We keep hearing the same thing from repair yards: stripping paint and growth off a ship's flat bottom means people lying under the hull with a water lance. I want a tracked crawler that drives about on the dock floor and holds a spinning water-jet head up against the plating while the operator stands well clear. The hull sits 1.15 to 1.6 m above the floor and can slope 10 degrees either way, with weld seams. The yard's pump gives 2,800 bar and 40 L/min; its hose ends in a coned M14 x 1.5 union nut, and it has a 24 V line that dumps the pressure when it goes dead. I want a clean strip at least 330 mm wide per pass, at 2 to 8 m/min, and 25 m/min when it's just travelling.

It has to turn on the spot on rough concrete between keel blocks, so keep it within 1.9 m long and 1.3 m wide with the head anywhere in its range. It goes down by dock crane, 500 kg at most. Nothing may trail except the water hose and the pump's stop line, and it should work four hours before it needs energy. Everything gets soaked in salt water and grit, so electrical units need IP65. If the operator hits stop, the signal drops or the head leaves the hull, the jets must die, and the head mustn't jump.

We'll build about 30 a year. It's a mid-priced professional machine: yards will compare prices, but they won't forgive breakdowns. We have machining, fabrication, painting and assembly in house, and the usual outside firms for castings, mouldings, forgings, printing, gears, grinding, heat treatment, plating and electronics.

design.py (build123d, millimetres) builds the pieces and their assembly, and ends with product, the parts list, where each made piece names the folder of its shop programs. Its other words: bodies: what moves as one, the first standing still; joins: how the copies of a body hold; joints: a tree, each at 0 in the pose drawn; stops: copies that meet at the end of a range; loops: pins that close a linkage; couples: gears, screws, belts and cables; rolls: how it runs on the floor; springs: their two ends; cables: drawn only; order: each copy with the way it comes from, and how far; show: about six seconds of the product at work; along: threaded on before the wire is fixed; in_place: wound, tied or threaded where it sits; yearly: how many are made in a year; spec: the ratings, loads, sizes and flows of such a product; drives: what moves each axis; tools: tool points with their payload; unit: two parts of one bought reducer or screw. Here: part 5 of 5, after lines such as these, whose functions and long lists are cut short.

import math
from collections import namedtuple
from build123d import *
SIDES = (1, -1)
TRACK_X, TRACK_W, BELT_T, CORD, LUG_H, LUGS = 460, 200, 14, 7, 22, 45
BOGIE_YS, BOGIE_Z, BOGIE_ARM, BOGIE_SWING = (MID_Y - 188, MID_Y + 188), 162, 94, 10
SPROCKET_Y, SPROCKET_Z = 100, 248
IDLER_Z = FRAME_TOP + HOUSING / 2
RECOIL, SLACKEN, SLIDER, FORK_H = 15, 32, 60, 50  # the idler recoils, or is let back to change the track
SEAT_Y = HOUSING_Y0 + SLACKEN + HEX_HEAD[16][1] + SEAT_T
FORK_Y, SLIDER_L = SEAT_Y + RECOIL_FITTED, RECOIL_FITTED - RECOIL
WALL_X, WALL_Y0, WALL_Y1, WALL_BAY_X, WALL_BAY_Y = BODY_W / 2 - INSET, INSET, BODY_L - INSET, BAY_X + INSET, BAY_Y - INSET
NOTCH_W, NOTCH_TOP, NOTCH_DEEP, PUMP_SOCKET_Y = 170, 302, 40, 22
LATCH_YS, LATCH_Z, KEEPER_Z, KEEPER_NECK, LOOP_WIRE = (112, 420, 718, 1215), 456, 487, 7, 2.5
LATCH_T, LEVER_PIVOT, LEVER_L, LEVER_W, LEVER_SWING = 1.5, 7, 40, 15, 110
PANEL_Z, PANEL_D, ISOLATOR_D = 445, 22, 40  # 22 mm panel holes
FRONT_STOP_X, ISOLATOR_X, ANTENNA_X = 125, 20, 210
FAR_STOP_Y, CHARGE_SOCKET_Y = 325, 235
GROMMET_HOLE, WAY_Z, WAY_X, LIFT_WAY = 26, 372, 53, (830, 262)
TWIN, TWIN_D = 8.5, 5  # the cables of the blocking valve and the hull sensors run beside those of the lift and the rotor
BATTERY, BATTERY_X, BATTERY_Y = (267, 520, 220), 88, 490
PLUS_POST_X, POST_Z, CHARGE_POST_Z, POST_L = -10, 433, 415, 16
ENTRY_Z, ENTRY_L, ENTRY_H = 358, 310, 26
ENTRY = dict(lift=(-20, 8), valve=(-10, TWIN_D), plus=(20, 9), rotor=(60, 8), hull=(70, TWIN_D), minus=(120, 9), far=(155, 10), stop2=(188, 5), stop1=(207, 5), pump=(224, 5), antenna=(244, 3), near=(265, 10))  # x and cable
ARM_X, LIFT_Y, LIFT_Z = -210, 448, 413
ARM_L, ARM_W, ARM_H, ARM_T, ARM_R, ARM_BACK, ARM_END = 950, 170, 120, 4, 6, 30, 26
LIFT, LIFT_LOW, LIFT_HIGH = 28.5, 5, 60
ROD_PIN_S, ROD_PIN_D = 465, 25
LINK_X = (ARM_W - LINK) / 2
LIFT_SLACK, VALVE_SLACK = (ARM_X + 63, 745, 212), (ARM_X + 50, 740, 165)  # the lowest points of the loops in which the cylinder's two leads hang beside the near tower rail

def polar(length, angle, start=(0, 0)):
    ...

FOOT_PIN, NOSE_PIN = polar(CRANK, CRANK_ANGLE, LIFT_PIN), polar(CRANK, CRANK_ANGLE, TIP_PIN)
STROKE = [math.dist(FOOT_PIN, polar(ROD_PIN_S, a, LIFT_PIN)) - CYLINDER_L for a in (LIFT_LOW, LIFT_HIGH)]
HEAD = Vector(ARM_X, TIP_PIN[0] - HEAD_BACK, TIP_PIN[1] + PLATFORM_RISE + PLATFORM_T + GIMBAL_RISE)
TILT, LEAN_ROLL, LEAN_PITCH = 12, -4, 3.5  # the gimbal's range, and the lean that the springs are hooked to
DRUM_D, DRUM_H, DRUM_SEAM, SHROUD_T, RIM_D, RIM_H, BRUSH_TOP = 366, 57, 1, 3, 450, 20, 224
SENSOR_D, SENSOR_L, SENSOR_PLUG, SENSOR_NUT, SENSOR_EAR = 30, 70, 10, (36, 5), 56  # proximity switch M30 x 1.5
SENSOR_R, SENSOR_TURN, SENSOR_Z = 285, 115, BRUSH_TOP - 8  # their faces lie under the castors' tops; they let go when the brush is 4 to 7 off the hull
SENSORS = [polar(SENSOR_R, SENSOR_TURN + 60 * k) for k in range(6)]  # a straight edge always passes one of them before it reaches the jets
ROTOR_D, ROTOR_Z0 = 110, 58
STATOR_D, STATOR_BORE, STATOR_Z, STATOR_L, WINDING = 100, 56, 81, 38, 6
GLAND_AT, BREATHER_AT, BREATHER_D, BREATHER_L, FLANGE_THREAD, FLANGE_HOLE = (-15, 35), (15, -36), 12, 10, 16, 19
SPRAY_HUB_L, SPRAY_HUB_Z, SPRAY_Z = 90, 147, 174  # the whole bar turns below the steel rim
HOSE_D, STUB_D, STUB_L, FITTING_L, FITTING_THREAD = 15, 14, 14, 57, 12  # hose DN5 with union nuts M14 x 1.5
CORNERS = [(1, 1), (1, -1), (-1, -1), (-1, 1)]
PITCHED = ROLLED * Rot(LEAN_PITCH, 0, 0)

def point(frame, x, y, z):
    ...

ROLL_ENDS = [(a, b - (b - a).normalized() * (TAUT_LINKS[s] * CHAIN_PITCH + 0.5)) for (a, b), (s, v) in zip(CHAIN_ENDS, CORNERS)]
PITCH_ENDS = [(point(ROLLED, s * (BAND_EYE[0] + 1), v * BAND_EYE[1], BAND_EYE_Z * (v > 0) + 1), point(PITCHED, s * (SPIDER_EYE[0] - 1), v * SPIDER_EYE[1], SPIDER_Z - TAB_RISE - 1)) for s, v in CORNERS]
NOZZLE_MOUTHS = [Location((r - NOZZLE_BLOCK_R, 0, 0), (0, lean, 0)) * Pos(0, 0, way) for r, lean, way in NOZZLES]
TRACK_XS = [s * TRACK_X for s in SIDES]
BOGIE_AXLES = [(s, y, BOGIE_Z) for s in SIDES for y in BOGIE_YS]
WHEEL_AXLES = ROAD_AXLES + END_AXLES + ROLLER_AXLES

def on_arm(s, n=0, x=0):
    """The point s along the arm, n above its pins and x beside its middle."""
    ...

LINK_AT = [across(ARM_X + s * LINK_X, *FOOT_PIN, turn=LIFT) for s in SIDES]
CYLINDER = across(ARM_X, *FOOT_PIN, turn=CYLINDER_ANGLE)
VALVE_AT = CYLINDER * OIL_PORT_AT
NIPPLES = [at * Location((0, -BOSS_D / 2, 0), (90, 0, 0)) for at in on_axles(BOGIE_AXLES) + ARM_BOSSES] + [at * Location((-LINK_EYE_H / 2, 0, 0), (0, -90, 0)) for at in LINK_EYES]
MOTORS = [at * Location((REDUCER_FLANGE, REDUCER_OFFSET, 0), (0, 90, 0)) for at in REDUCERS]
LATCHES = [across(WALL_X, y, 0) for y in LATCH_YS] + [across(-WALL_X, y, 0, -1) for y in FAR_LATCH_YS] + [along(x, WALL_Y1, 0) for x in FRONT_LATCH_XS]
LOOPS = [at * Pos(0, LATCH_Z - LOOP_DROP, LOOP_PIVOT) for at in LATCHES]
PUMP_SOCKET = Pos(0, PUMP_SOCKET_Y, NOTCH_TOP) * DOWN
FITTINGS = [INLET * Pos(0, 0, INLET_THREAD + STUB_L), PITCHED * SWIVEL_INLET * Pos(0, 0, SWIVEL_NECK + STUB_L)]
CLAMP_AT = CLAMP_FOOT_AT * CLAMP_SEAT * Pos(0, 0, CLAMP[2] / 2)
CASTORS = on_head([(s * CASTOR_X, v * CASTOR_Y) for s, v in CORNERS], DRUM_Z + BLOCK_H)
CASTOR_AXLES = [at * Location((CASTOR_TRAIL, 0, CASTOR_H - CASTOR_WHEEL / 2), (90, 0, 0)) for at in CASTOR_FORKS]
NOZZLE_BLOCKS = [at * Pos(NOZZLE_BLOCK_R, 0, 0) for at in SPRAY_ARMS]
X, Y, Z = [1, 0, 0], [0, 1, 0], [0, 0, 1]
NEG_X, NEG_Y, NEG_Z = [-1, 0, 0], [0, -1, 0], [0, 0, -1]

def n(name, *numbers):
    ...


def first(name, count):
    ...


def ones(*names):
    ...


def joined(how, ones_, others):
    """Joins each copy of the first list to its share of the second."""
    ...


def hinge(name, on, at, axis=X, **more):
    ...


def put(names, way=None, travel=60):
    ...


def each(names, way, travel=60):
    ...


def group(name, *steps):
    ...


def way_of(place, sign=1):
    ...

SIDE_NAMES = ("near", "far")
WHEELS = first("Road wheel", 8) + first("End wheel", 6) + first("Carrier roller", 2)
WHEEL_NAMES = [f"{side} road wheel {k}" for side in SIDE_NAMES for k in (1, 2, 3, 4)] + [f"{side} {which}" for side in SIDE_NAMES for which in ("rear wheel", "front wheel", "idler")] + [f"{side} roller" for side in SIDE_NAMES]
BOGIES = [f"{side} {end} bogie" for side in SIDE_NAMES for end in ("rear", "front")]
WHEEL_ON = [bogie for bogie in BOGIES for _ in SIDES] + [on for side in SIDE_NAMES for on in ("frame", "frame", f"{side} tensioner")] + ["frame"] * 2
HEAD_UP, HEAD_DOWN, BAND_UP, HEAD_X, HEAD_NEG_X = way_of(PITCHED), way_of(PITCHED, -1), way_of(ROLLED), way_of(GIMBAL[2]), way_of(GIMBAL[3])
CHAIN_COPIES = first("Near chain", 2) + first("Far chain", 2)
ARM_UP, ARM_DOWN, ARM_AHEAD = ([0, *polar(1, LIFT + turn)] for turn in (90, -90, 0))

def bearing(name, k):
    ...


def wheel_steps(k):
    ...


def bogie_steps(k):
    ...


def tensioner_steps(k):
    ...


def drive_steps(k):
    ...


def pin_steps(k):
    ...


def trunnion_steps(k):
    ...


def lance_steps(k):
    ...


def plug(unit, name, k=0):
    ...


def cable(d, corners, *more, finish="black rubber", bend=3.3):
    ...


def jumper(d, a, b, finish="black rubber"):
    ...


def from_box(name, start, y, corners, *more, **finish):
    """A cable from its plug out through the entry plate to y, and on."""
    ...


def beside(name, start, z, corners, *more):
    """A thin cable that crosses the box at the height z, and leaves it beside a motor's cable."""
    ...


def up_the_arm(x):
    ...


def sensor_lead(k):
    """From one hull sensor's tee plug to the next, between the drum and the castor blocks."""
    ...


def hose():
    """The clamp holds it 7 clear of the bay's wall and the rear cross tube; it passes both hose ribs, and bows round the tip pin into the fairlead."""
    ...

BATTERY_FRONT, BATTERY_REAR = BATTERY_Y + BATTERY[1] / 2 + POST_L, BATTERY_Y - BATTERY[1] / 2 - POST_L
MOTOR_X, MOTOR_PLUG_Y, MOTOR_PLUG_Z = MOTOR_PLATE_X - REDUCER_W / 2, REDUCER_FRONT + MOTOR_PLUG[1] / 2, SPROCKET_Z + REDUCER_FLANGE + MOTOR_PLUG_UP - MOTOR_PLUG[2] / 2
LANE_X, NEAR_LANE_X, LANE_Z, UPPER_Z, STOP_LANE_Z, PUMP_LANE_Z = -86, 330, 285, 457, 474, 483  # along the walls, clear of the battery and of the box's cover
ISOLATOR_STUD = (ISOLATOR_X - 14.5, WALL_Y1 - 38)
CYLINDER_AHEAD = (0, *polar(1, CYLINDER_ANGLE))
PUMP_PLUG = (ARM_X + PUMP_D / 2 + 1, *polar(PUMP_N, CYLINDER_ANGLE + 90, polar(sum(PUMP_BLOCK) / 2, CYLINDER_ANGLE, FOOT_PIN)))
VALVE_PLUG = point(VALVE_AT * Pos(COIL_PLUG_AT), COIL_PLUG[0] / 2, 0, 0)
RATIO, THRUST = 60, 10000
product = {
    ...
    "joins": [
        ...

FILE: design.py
        *joined("press", first("Tube cap", 2), ones("Rear cross tube")),
        *joined("press", first("Drive bearing outer", 2), first("Bearing carrier", 2)),
        *joined("press", first("Drive bearing inner", 2), first("Drive shaft", 2)),
        *joined("press", first("Drive seal", 2), first("Bearing carrier", 2)),
        *joined("press", first("Trunnion bush", 4), first("Pedestal post", 2) + first("Yoke leg", 2)),
        *joined("press", first("Rotor bearing inner", 2), ones("Rotor shaft")),
        ["Rotor bearing outer-1", "Rotor housing-1", "press"],
        *joined("press", ones("Cap seal", "Rotor seal"), ones("Rotor cap", "Rotor housing")),
        ["Rotor motor stator-1", "Rotor housing-1", "glue"],
        ["Rotor motor magnets-1", "Rotor shaft-1", "glue"],
        ["Seal sleeve-1", "Rotor shaft-1", "glue"],
        ["Flinger-1", "Seal sleeve-1", "glue"],
        ["Lid seal-1", "Lid-1", "glue"],
        *joined("glue", first("Strap pad", 2), first("Battery strap", 2)),
        ["Lid seal-1", "Outer wall-1", "rests"],
        ["Lid seal-1", "Bay wall-1", "rests"],
        *joined("snap", first("Wall cable grommet", 2), ones("Bay wall")),
        *joined("snap", first("Rib cable grommet", 2), first("Arm rib", 2)),
        *joined("snap", first("Rib hose grommet", 2), ones("Arm rib", "Hose rib")),
        ["Cable entry-1", "Control box-1", "snap"],
    ],
    "joints": [
        *[hinge(f"{side} drive", "frame", (x, SPROCKET_Y, SPROCKET_Z), NEG_X) for side, x in zip(SIDE_NAMES, TRACK_XS)],
        *[hinge(f"{side} motor", "frame", at.position, Z) for side, at in zip(SIDE_NAMES, MOTORS)],
        *[{**hinge(f"{side} tensioner", "frame", (x, FORK_Y, IDLER_Z), Y), "type": "slide", "range": [-RECOIL, 0]} for side, x in zip(SIDE_NAMES, TRACK_XS)],
        *[hinge(bogie, "frame", (s * TRACK_X, y, z), range=[-BOGIE_SWING, BOGIE_SWING]) for bogie, (s, y, z) in zip(BOGIES, BOGIE_AXLES)],
        *[hinge(name, on, (s * TRACK_X, y, z), NEG_X) for name, on, (s, y, z) in zip(WHEEL_NAMES, WHEEL_ON, WHEEL_AXLES)],
        {**hinge("arm", "frame", on_arm(0), range=[LIFT_LOW - LIFT, LIFT_HIGH - LIFT]), "name": "lift"},
        hinge("platform", "arm", on_arm(ARM_L)),
        *[hinge(f"{side} link", "frame", at.position) for side, at in zip(SIDE_NAMES, LINK_AT)],
        hinge("cylinder", "frame", CYLINDER.position),
        {**hinge("rod", "cylinder", on_arm(ROD_PIN_S), CYLINDER_AHEAD), "type": "slide", "range": STROKE},
        hinge("head roll", "platform", HEAD, Y, range=[-TILT - LEAN_ROLL, TILT - LEAN_ROLL]),
        hinge("head pitch", "head roll", HEAD, HEAD_X, range=[-TILT - LEAN_PITCH, TILT - LEAN_PITCH]),
        hinge("rotor", "head pitch", point(PITCHED, 0, 0, SPRAY_Z), HEAD_UP),
        *[hinge(f"castor {k}", "head pitch", at.position, HEAD_UP) for k, at in enumerate(CASTORS, 1)],
        *[hinge(f"castor wheel {k}", f"castor {k}", at.position, way_of(at)) for k, at in enumerate(CASTOR_AXLES, 1)],
        *[hinge(f"latch lever {k}", "frame", point(at, 0, LATCH_Z, LEVER_PIVOT), -Plane(at).x_dir, range=[0, LEVER_SWING], holds_by="hand") for k, at in enumerate(LATCHES, 1)],
        *[hinge(f"latch loop {k}", f"latch lever {k}", at.position, -Plane(at).x_dir, slack=True) for k, at in enumerate(LOOPS, 1)],
    ],
    "loops": [
        *[{"between": [f"{side} link", "platform"], "at": [ARM_X + s * LINK_X, *NOSE_PIN], "axis": X} for side, s in zip(SIDE_NAMES, SIDES)],
        {"between": ["rod", "arm"], "at": list(on_arm(ROD_PIN_S)), "axis": X},
    ],
    "couples": [
        *[{"follows": f"{side} motor", "drive": f"{side} drive", "ratio": RATIO, "between": n("Reducer input", k) + n("Reducer output", k), "unit": True} for k, side in enumerate(SIDE_NAMES, 1)],
        *[{"follows": name, "drive": f"{name.split()[0]} drive", "between": [copy, f"Sprocket-{1 + (s < 0)}"], "belt": f"Track-{1 + (s < 0)}"} for name, copy, (s, _, _) in zip(WHEEL_NAMES, WHEELS, WHEEL_AXLES)],
    ],
    "stops": [
        *[{"joint": f"{side} tensioner", "at": at, "between": between_} for k, side in enumerate(SIDE_NAMES, 1) for at, between_ in ((-RECOIL, n("Slider", k) + n("Spring seat", k)), (0, n("Fork web", k) + n("Tie nut", k)))],
        *[{"joint": f"latch lever {k}", "at": at, "between": n("Latch lever", k) + n("Latch", k)} for k in range(1, len(LATCHES) + 1) for at in (0, LEVER_SWING)],
        *[{"joint": bogie, "at": s * BOGIE_SWING, "between": n("Road spacer", 4 * k + 1 + 2 * (s > 0)) + n("Side frame", k // 2 + 1)} for k, bogie in enumerate(BOGIES) for s in SIDES],
        *[{"joint": "head roll", "at": s * TILT - LEAN_ROLL, "between": n("Gimbal half", 1 + (s < 0)) + n("Pedestal half", 1)} for s in SIDES],
        *[{"joint": "head pitch", "at": s * TILT - LEAN_PITCH, "between": ones("Tilt stop", "Gimbal half")} for s in SIDES],
    ],
    "springs": [
        *[{"copy": f"Recoil spring-{k}", "from": ["frame", [x, SEAT_Y, IDLER_Z]], "to": [f"{side} tensioner", [x, FORK_Y, IDLER_Z]]} for k, (side, x) in enumerate(zip(SIDE_NAMES, TRACK_XS), 1)],
        *[{"copy": f"Roll spring-{k}", "from": ["platform", list(a)], "to": ["head roll", list(b)]} for k, (a, b) in enumerate(ROLL_ENDS, 1)],
        *[{"copy": f"Pitch spring-{k}", "from": ["head roll", list(a)], "to": ["head pitch", list(b)]} for k, (a, b) in enumerate(PITCH_ENDS, 1)],
    ],
    "rolls": {"along": Y, "wheels": []},
    "drives": [
        *[{"joint": f"{side} drive", "by": n("Track motor", k) + n("Motor shaft", k), "rated": 129, "peak": 270, "speed": 300, "brake": True} for k, side in enumerate(SIDE_NAMES, 1)],
        {"joint": "lift", "by": ones("Lift cylinder", "Cylinder rod"), "rated": 1520, "peak": 1520, "speed": 3, "brake": True},  # 10 kN on the shortest lever, 152; the load-holding valve and the blocking valve are the brake
        {"joint": "rotor", "by": ones("Rotor motor stator", "Rotor motor magnets"), "rated": 5, "peak": 10, "speed": 6000},
    ],
    "tools": [{"on": "Spray hub-1", "at": list(point(PITCHED, 0, 0, BRUSH_TOP)), "payload_kg": 70}],  # 500 N of jet thrust and 200 N of contact force
    # Rails: 48 V from the battery (125 A fuse in it) through isolator, 100 A fuse and contactor to the distribution block, which fuses each driver;
    #   24 V 5 A from the converter (5 A fuse, ahead of the contactor) to the control board, receiver, hull sensors, contactor coil, blocking valve and pump line; 5 V 0.5 A on the board.
    # Track motors, 19 A and 40 A peak, with their brakes and encoders: the track driver's two channels, one hybrid cable each.
    # Lift cylinder, 16 A, with its limit switches and its stroke and pressure sensors: motor driver 1. It presses the head on with 700 N before the jets open,
    #   so their 500 N take the place of contact force, 200 N stay on the castors, and the head doesn't move when they open or dump. The accumulator takes the bumps.
    # Hull sensors, 15 mA each and linked in series, and blocking valve, 0.33 A: the control board, one cable for the chain and one for the valve.
    #   The valve is open, and the jets can be on, only while all six sensors see steel.
    # Rotor motor, 13 A and 26 A peak, with its Hall sensors: motor driver 2.
    # The board commands the three drivers over one RS-485 chain, whose cable also carries their torque-off line.
    # The stop chain has two channels, one in the plus and one in the return of the contactor's coil, the blocking valve and the pump line. Each runs through both stop buttons
    #   and one of the receiver's stop relays, which drop on the operator's stop or on loss of radio. Either takes the 48 V off the drivers, which sets the brakes, shuts the valve,
    #   makes the pump dump its pressure, and drops a latching relay on the board: nothing comes on again until the operator presses reset.
    # The pump line (own 0.5 A fuse) has two switches in series: a force-guided relay in its plus, whose coil is fed through the hull sensors and the receiver's jets relay,
    #   and a transistor in its return. The board tests both before each start, and reads back the chain, the latch and the contactor's mirror contact.
    # While the jets are on, the board holds the fastest of them to 8 m/min over the hull, or to less where the pump dumps slowly, and drops the pump line if the track encoders and the lift's stroke sensor show more.
    # The charge socket is dead until the charger's pilot closes the battery's charge port.
    # The ties that hold the cables to the walls aren't drawn
    "cables": [
        cable(9, [(PLUS_POST_X, BATTERY_FRONT, POST_Z), (PLUS_POST_X, 810, POST_Z), (LANE_X, 810, POST_Z), (LANE_X, ISOLATOR_STUD[1], POST_Z), (*ISOLATOR_STUD, POST_Z)], finish="red rubber"),  # battery plus, 16 mm2
        from_box("plus", plug("fuse", "feed"), 825, [(ENTRY["plus"][0], 825, UPPER_Z), (LANE_X, 825, UPPER_Z), (LANE_X, ISOLATOR_STUD[1], UPPER_Z), (*ISOLATOR_STUD, UPPER_Z)], finish="red rubber"),
        from_box("minus", plug("busbar", "minus"), 815, [(ENTRY["minus"][0], y, POST_Z) for y in (815, BATTERY_FRONT)]),
        cable(8, [(26 - WALL_X, CHARGE_SOCKET_Y, PANEL_Z), (-200, CHARGE_SOCKET_Y, PANEL_Z), (-100, 175, PANEL_Z), (0, 175, CHARGE_POST_Z), (BATTERY_X, 175, CHARGE_POST_Z), (BATTERY_X, BATTERY_REAR, CHARGE_POST_Z)]),
        from_box("near", plug("track driver", "near"), 600, [(MOTOR_X, 450, LANE_Z), (MOTOR_X, MOTOR_PLUG_Y, LANE_Z), (MOTOR_X, MOTOR_PLUG_Y, MOTOR_PLUG_Z)], finish="orange rubber"),
        from_box("far", plug("track driver", "far"), 790, [(ENTRY["far"][0], 790, LANE_Z), (LANE_X, 790, LANE_Z), (LANE_X, MOTOR_PLUG_Y, LANE_Z), (-MOTOR_X, MOTOR_PLUG_Y, LANE_Z), (-MOTOR_X, MOTOR_PLUG_Y, MOTOR_PLUG_Z)],
                 finish="orange rubber"),
        from_box("lift", plug("driver", "motor"), LIFT_WAY[0], [(-66, LIFT_WAY[0], ENTRY_Z - 40), (-66, *LIFT_WAY), (LIFT_SLACK[0], *LIFT_WAY), (LIFT_SLACK[0], *polar(30, 215, LIFT_WAY))],
                 ("frame", LIFT_SLACK, NEG_Y), ("cylinder", (LIFT_SLACK[0] + 3, *polar(25, -50, PUMP_PLUG[1:])), (0, *polar(1, 130))), ("cylinder", PUMP_PLUG, NEG_X)),
        beside("valve", plug("board", "valve"), ENTRY_Z + 16, [(ENTRY["valve"][0], LIFT_WAY[0], ENTRY_Z), (TWIN - 66, LIFT_WAY[0], ENTRY_Z - 48), (TWIN - 66, LIFT_WAY[0], LIFT_WAY[1] - TWIN),
                                                                (VALVE_SLACK[0], LIFT_WAY[0], LIFT_WAY[1] - TWIN), (VALVE_SLACK[0], *polar(30, 240, (LIFT_WAY[0], LIFT_WAY[1] - TWIN)))],
               ("frame", VALVE_SLACK, NEG_Y), ("cylinder", (VALVE_SLACK[0], *polar(18, -45, tuple(VALVE_PLUG)[1:])), (0, *polar(1, 135))), ("cylinder", VALVE_PLUG, NEG_X)),
        from_box("rotor", plug("driver", "motor", 1), 800, [(LANE_X, 800, ENTRY_Z), (LANE_X, 310, WAY_Z), (ARM_X + WAY_X, 310, WAY_Z), (ARM_X + WAY_X, WALL_BAY_Y + 15, WAY_Z)], *up_the_arm(WAY_X),
                 ("head pitch", point(PITCHED, *GLAND_AT, ROTOR_Z0 - 40), HEAD_UP), ("head pitch", point(PITCHED, *GLAND_AT, STATOR_Z - WINDING), HEAD_UP)),
        beside("hull", plug("board", "hull"), ENTRY_Z + 24, [(ENTRY["hull"][0], 800 - TWIN, ENTRY_Z), (LANE_X + TWIN, 800 - TWIN, ENTRY_Z), (LANE_X + TWIN, 310 - TWIN, WAY_Z), (ARM_X + WAY_X - TWIN, 310 - TWIN, WAY_Z),
                                                              (ARM_X + WAY_X - TWIN, WALL_BAY_Y + 15, WAY_Z)], *up_the_arm(WAY_X - TWIN),
               *[("head pitch", point(PITCHED, *p), point(PITCHED, *way) - HEAD) for p, way in (((-25, 70, 30), (-0.2, 0.2, 1)), ((-70, 150, 85), (-0.4, 1, 0.1)), ((*SENSORS[0], SENSOR_Z - SENSOR_L - SENSOR_PLUG), Z))]),
        *[sensor_lead(k) for k in range(len(SENSORS) - 1)],
        from_box("stop1", plug("board", "stop1"), 820, [(ENTRY["stop1"][0], 820, PANEL_Z), (NEAR_LANE_X, 820, PANEL_Z), (NEAR_LANE_X, WALL_Y1 - 30, PANEL_Z), (FRONT_STOP_X + 10, WALL_Y1 - 30, PANEL_Z)]),
        from_box("stop2", plug("board", "stop2"), 835, [(ENTRY["stop2"][0], 835, STOP_LANE_Z), (LANE_X, 835, STOP_LANE_Z), (LANE_X, FAR_STOP_Y, STOP_LANE_Z), (-200, FAR_STOP_Y, STOP_LANE_Z), (-260, FAR_STOP_Y, PANEL_Z),
                                                        (36 - WALL_X, FAR_STOP_Y, PANEL_Z)]),
        from_box("pump", plug("board", "pump"), 835, [(ENTRY["pump"][0], 835, PUMP_LANE_Z), (LANE_X, 835, PUMP_LANE_Z), (LANE_X, 140, PUMP_LANE_Z), (0, PUMP_SOCKET_Y, PANEL_Z), point(PUMP_SOCKET, 0, 0, -26)]),
        from_box("antenna", plug("receiver", "antenna"), 828, [(ENTRY["antenna"][0], 828, UPPER_Z), (NEAR_LANE_X, 828, UPPER_Z), (NEAR_LANE_X, WALL_Y1 - 16, UPPER_Z), (ANTENNA_X + 30, WALL_Y1 - 16, PANEL_Z),
                                                               (ANTENNA_X + 10, WALL_Y1 - 16, PANEL_Z)]),
        jumper(9, plug("fuse", "out"), plug("contactor", "feed"), "red rubber"),
        jumper(9, plug("contactor", "out"), plug("busbar", "plus"), "red rubber"),
        jumper(10, plug("busbar", "track"), plug("track driver", "supply")),
        jumper(7, plug("busbar", "lift"), plug("driver", "supply")),
        jumper(7, plug("busbar", "rotor"), plug("driver", "supply", 1)),
        jumper(3, plug("fuse", "aux"), plug("converter", "plus"), "red rubber"),
        jumper(3, plug("busbar", "aux"), plug("converter", "minus")),
        jumper(4, plug("converter", "out"), plug("board", "supply")),
        jumper(4, plug("board", "coil"), plug("contactor", "coil")),
        jumper(4, plug("board", "radio"), plug("receiver", "data"), "grey rubber"),
        jumper(4, plug("board", "relays"), plug("receiver", "relays")),
        jumper(4, plug("board", "bus"), plug("track driver", "bus_in"), "grey rubber"),
        jumper(4, plug("track driver", "bus_out"), plug("driver", "bus_in", 1), "grey rubber"),
        jumper(4, plug("driver", "bus_out", 1), plug("driver", "bus_in"), "grey rubber"),
        # Water hose DN5, 4000 bar, least bend radius 200, 1645 between its ferrules, in a burst sleeve. It stays outside the body, lies still up to its clamp,
        # slides in its slit grommets and the fairlead as the arm lifts, and keeps that radius over the whole range of lift and gimbal
        hose(),
    ],
    "order": [
        put(ones("Rear cross tube")), put(first("Side frame", 2), NEG_Z), put(first("Tower rail", 2), Z), put(ones("Front cross tube"), Z), put(first("Motor plate", 2), NEG_Y, 120), put(ones("Drive cross tube"), X, 960),
        put(first("Drive rail", 2), Z), put(first("Lug", 10), NEG_Z), put(first("Tower cheek", 2), Z), put(first("Tension housing", 2), Z), put(first("Tension end", 2), Z), put(first("Strut", 4), Y),
        put(first("Strut lip", 4), Z), put(ones("Clamp foot"), Z),
        put(first("Roller post", 4), Z), put(n("Lifting eye", 1, 2), X), put(n("Lifting eye", 3, 4), NEG_X), put(ones("Hose anchor"), X),
        put(ones("Inlet bracket"), NEG_Z), put(first("Bogie boss", 4), NEG_Z),
        put(n("Tube cap", 1), X, 20), put(n("Tube cap", 2), NEG_X, 20),
        *each(first("Clamp half", 2) + ones("Clamp cover"), way_of(CLAMP_AT), 20), put(first("Clamp bolt", 2), way_of(CLAMP_AT), 50),  # the hose is laid in here, before the shell goes on
        *[step for k in (1, 2) for step in tensioner_steps(k)],
        *[step for k in range(4) for step in bogie_steps(k)],
        *[step for k, name in enumerate(WHEEL_NAMES) if "rear wheel" not in name for step in wheel_steps(k)],
        group("arm", put(ones("Arm")), put(first("Arm boss", 2) + first("Rod boss", 2) + first("Arm rib", 2) + ones("Hose rib"), ARM_DOWN, 130), put(n("Grease nipple", 5, 6), ARM_DOWN, 20), put(n("Bush", 9, 11), X, 25), put(n("Bush", 10, 12), NEG_X, 25),
              put(first("Rib hose grommet", 2) + first("Rib cable grommet", 2), ARM_AHEAD, 20)),
        *[group(f"{side} link", put(n("Link", k)), put(n("Link eye", 2 * k - 1, 2 * k), ARM_UP), put(n("Bush", 9 + 4 * k, 11 + 4 * k), X, 25), put(n("Bush", 10 + 4 * k, 12 + 4 * k), NEG_X, 25),
                *[put(n("Grease nipple", j), way_of(NIPPLES[j - 1]), 20) for j in (5 + 2 * k, 6 + 2 * k)]) for k, side in enumerate(SIDE_NAMES, 1)],
        *each(["@near link", "@far link"], Z, 200), put(ones("Lift cylinder", "Cylinder rod"), Z, 500), *pin_steps(2), *each(ones("Blocking valve", "Accumulator"), way_of(VALVE_AT), 20),
        put(["@arm"], ARM_UP, 200), *pin_steps(1), put(ones("Rod pin"), NEG_X, 170), put(first("Set screw", 2), ARM_DOWN, 200), put(ones("Link spacer"), ARM_AHEAD),
        group("platform", put(ones("Platform")), put(ones("Tip cheek", "Far tip cheek"), NEG_Z), put(first("Gusset", 2), Y), put(ones("Apron"), Y)),
        put(["@platform"], ARM_AHEAD, 300), *pin_steps(3), *pin_steps(4),
        group("shell", put(ones("Floor")), put(ones("Outer wall"), Z, 280), put(ones("Bay wall"), Z, 280), put(ones("Notch") + first("Battery stop", 2), Z, 280),
              *[put(n("Latch", k) + n("Latch lever", k) + n("Latch loop", k), way_of(at), 20) for k, at in enumerate(LATCHES, 1)],
              put(ones("Wall cable grommet"), NEG_Y, 20), put(n("Wall cable grommet", 2), X, 20)),
        put(["@shell"], Z, 800), put(first("Floor screw", 6), Z, 20),
        *[step for k in (1, 2) for step in drive_steps(k)],
        *[step for k, name in enumerate(WHEEL_NAMES) if "rear wheel" in name for step in wheel_steps(k)],
        put(first("Corner plate", 2), NEG_Y), put(first("Corner washer", 4), NEG_Y, 10), put(first("Corner bolt", 4), NEG_Y, 20),
        # Each endless track is worked over its wheels with the idler let back, which gives 56 of slack where the guide horns need 48; then it is tensioned
        {"put": first("Track", 2), "in_place": "wound"}, put(n("Tension nut", 1), X), put(n("Tension nut", 2), NEG_X), put(first("Tension bolt", 2), NEG_Y, 110),
        put(ones("Water inlet"), NEG_Y), put(ones("Inlet nut"), Y, 40), put(ones("Hose fitting"), Y, 20),

        group("control box", put(ones("Control box")), put(ones("Box rim"), Z), put(ones("Cable entry"), NEG_Y, 20),
              group("panel", put(ones("Mounting plate")), put(first("Motor driver", 2) + ones("Track driver", "Fuse holder", "Distribution block", "Contactor", "Converter", "Radio receiver"), Z),
                    put(first("Unit screw", 16), Z), put(first("Board spacer", 6), Z), put(ones("Control board"), Z), put(first("Board screw", 6), Z)),
              put(["@panel"], Z, 160), put(first("Mount seal", 4), NEG_Z, 10), put(first("Rubber mount", 4), NEG_Z, 30), put(first("Mount nut", 4), Z, 20)),
        put(["@control box"], Z, 300), put(n("Mount nut", 5, 6, 7, 8), NEG_Z, 20), put(ones("Box gasket"), Z), put(first("Cover spacer", 12), Z, 20), put(ones("Box cover"), Z), put(first("Cover screw", 12), Z, 20),
        put(ones("Battery"), Z, 280), *[step for k in (1, 2) for step in (group(f"strap {k}", put(n("Battery strap", k)), put(n("Strap pad", k), NEG_Z, 240)), put([f"@strap {k}"], Z, 280))],
        put(first("Strap screw", 4), Z, 30), put(first("Strap nut", 4), NEG_Z, 20),
        put(ones("Stop button", "Antenna", "Isolator"), Y), put(n("Panel nut", 1, 2) + ones("Isolator nut"), NEG_Y, 50),
        put(n("Stop button", 2) + ones("Charge socket"), NEG_X), put(n("Panel nut", 3, 4), X, 40), put(ones("Pump socket"), NEG_Z, 40), put(n("Panel nut", 5), Z, 40),
        group("lid", put(ones("Lid")), put(first("Keeper", 4), X, 20), put(n("Keeper", 5, 6), NEG_X, 20), put(n("Keeper", 7, 8), Y, 20), put(ones("Lid seal"), NEG_Z, 40)), put(["@lid"], Z, 60),
        group("pedestal", put(ones("Pedestal foot")), *each(first("Pedestal half", 2), Z), put(first("Pedestal post", 2) + first("Foot rib", 2) + first("Foot eye", 4), Z),
              put(n("Trunnion bush", 1), NEG_Y, 20), put(n("Trunnion bush", 2), Y, 20)),
        put(["@pedestal"], Z), put(first("Foot washer", 4), Z, 30), put(first("Foot screw", 4), Z, 30), put(ones("Fairlead"), Z, 30), put(first("Fairlead screw", 2), Z, 30),
        group("gimbal", put(n("Gimbal half", 1)), put(n("Gimbal half", 2), BAND_UP), put(first("Band eye", 4), BAND_UP)),
        put(["@gimbal"], BAND_UP, 80), *trunnion_steps(1), *trunnion_steps(2),
        group("rotor", put(ones("Rotor housing")), put(ones("Rotor seal", "Breather"), HEAD_DOWN, 20), put(ones("Rotor motor stator"), HEAD_UP, 70),
              group("spindle", put(ones("Rotor shaft")), put(ones("Rotor motor magnets"), HEAD_UP, 110), put(bearing("Rotor", 1), HEAD_DOWN), put(bearing("Rotor", 2), HEAD_UP), put(ones("Seal sleeve"), HEAD_UP)),
              put(["@spindle"], HEAD_UP, 120),
              group("cap", put(ones("Rotor cap")), put(ones("Cap seal"), HEAD_UP, 20), put(ones("Cap O-ring"), HEAD_DOWN, 20)), put(["@cap"], HEAD_UP), put(first("Rotor screw", 4), HEAD_UP, 30), put(ones("Flinger"), HEAD_UP, 40),
              put(ones("Gland"), HEAD_DOWN, 20), put(ones("Torque stud"), HEAD_DOWN, 20), put(ones("Stud nut"), HEAD_DOWN), put(ones("Swivel", "Swivel spindle"), HEAD_DOWN, 70)),
        group("spray bar", put(ones("Spray hub")), *lance_steps(1), *lance_steps(2)),
        group("head", put(ones("Spider")), put(first("Castor block", 4), HEAD_UP), put(ones("Drum"), HEAD_UP), put(ones("Shroud flange"), HEAD_UP), put(ones("Rim"), HEAD_UP), put(first("Yoke leg", 2) + first("Spider eye", 4), HEAD_DOWN),
              put(first("Tilt stop", 2), HEAD_DOWN, 80), put(n("Trunnion bush", 3), HEAD_NEG_X, 20), put(n("Trunnion bush", 4), HEAD_X, 20),
              put(["@rotor"], HEAD_UP, 220), put(n("Rotor screw", 5, 6, 7, 8), HEAD_DOWN, 30), put(["@spray bar"], HEAD_UP), put(ones("Brush"), HEAD_UP), put(first("Brush screw", 6), HEAD_DOWN, 20),
              put(first("Castor stem", 4) + first("Castor fork", 4) + first("Castor wheel", 4), HEAD_UP), put(n("Lock nut", 5, 6, 7, 8), HEAD_DOWN),
              put(first("Hull sensor", 6), HEAD_UP), put(first("Sensor nut", 6), HEAD_UP), put(n("Sensor nut", *range(7, 13)), HEAD_DOWN, 40)),
        put(["@head"], HEAD_UP, 100), *trunnion_steps(3), *trunnion_steps(4), put(n("Hose fitting", 2), way_of(FITTINGS[1]), 20), {"put": CHAIN_COPIES, "in_place": "threaded"},
        *[put(n(name, k), (0, v, 0), 80) for name in ("Roll spring", "Pitch spring") for k, (_, v) in enumerate(CORNERS, 1)],
    ],
    "show": [
        {"move": {"lift": LIFT_LOW - LIFT}, "seconds": 1},
        {"move": {"roll": 400, "near drive": 250, "far drive": 250}, "seconds": 1.2},
        {"move": {"lift": LIFT_HIGH - LIFT}, "seconds": 1.5},
        {"move": {"head pitch": -10, "head roll": 10, "rotor": 360}, "seconds": 0.8},
        {"move": {"head pitch": -LEAN_PITCH, "head roll": -LEAN_ROLL, "rotor": 1440, "roll": 800, "near drive": 500, "far drive": 500}, "seconds": 2, "steady": True},
    ],
    "spec": {
        "grams": 420000,
        "volts": 48,
        "ip": 65,  # of the control box and of each electric unit; the body only keeps the spray off, and drains at its rear corners
        "flows": [{"of": "water", "bar": 2800, "in": list(point(FITTINGS[1], 0, 0, FITTING_L - 3)), "out": list(point(NOZZLE_BLOCKS[0] * at, 0, 0, -2))} for at in NOZZLE_MOUTHS],
        "loads": [{"on": "Spray hub-1", "newtons": 500, "way": HEAD_DOWN}, {"on": "Spider-1", "newtons": 700, "way": HEAD_DOWN}],
        "work": [{"drive": "rod", "by": "fluid", "out": "lift", "travel": LIFT_HIGH - LIFT_LOW, "newtons": 700 * ARM_L, "rated": THRUST}],
    },
}
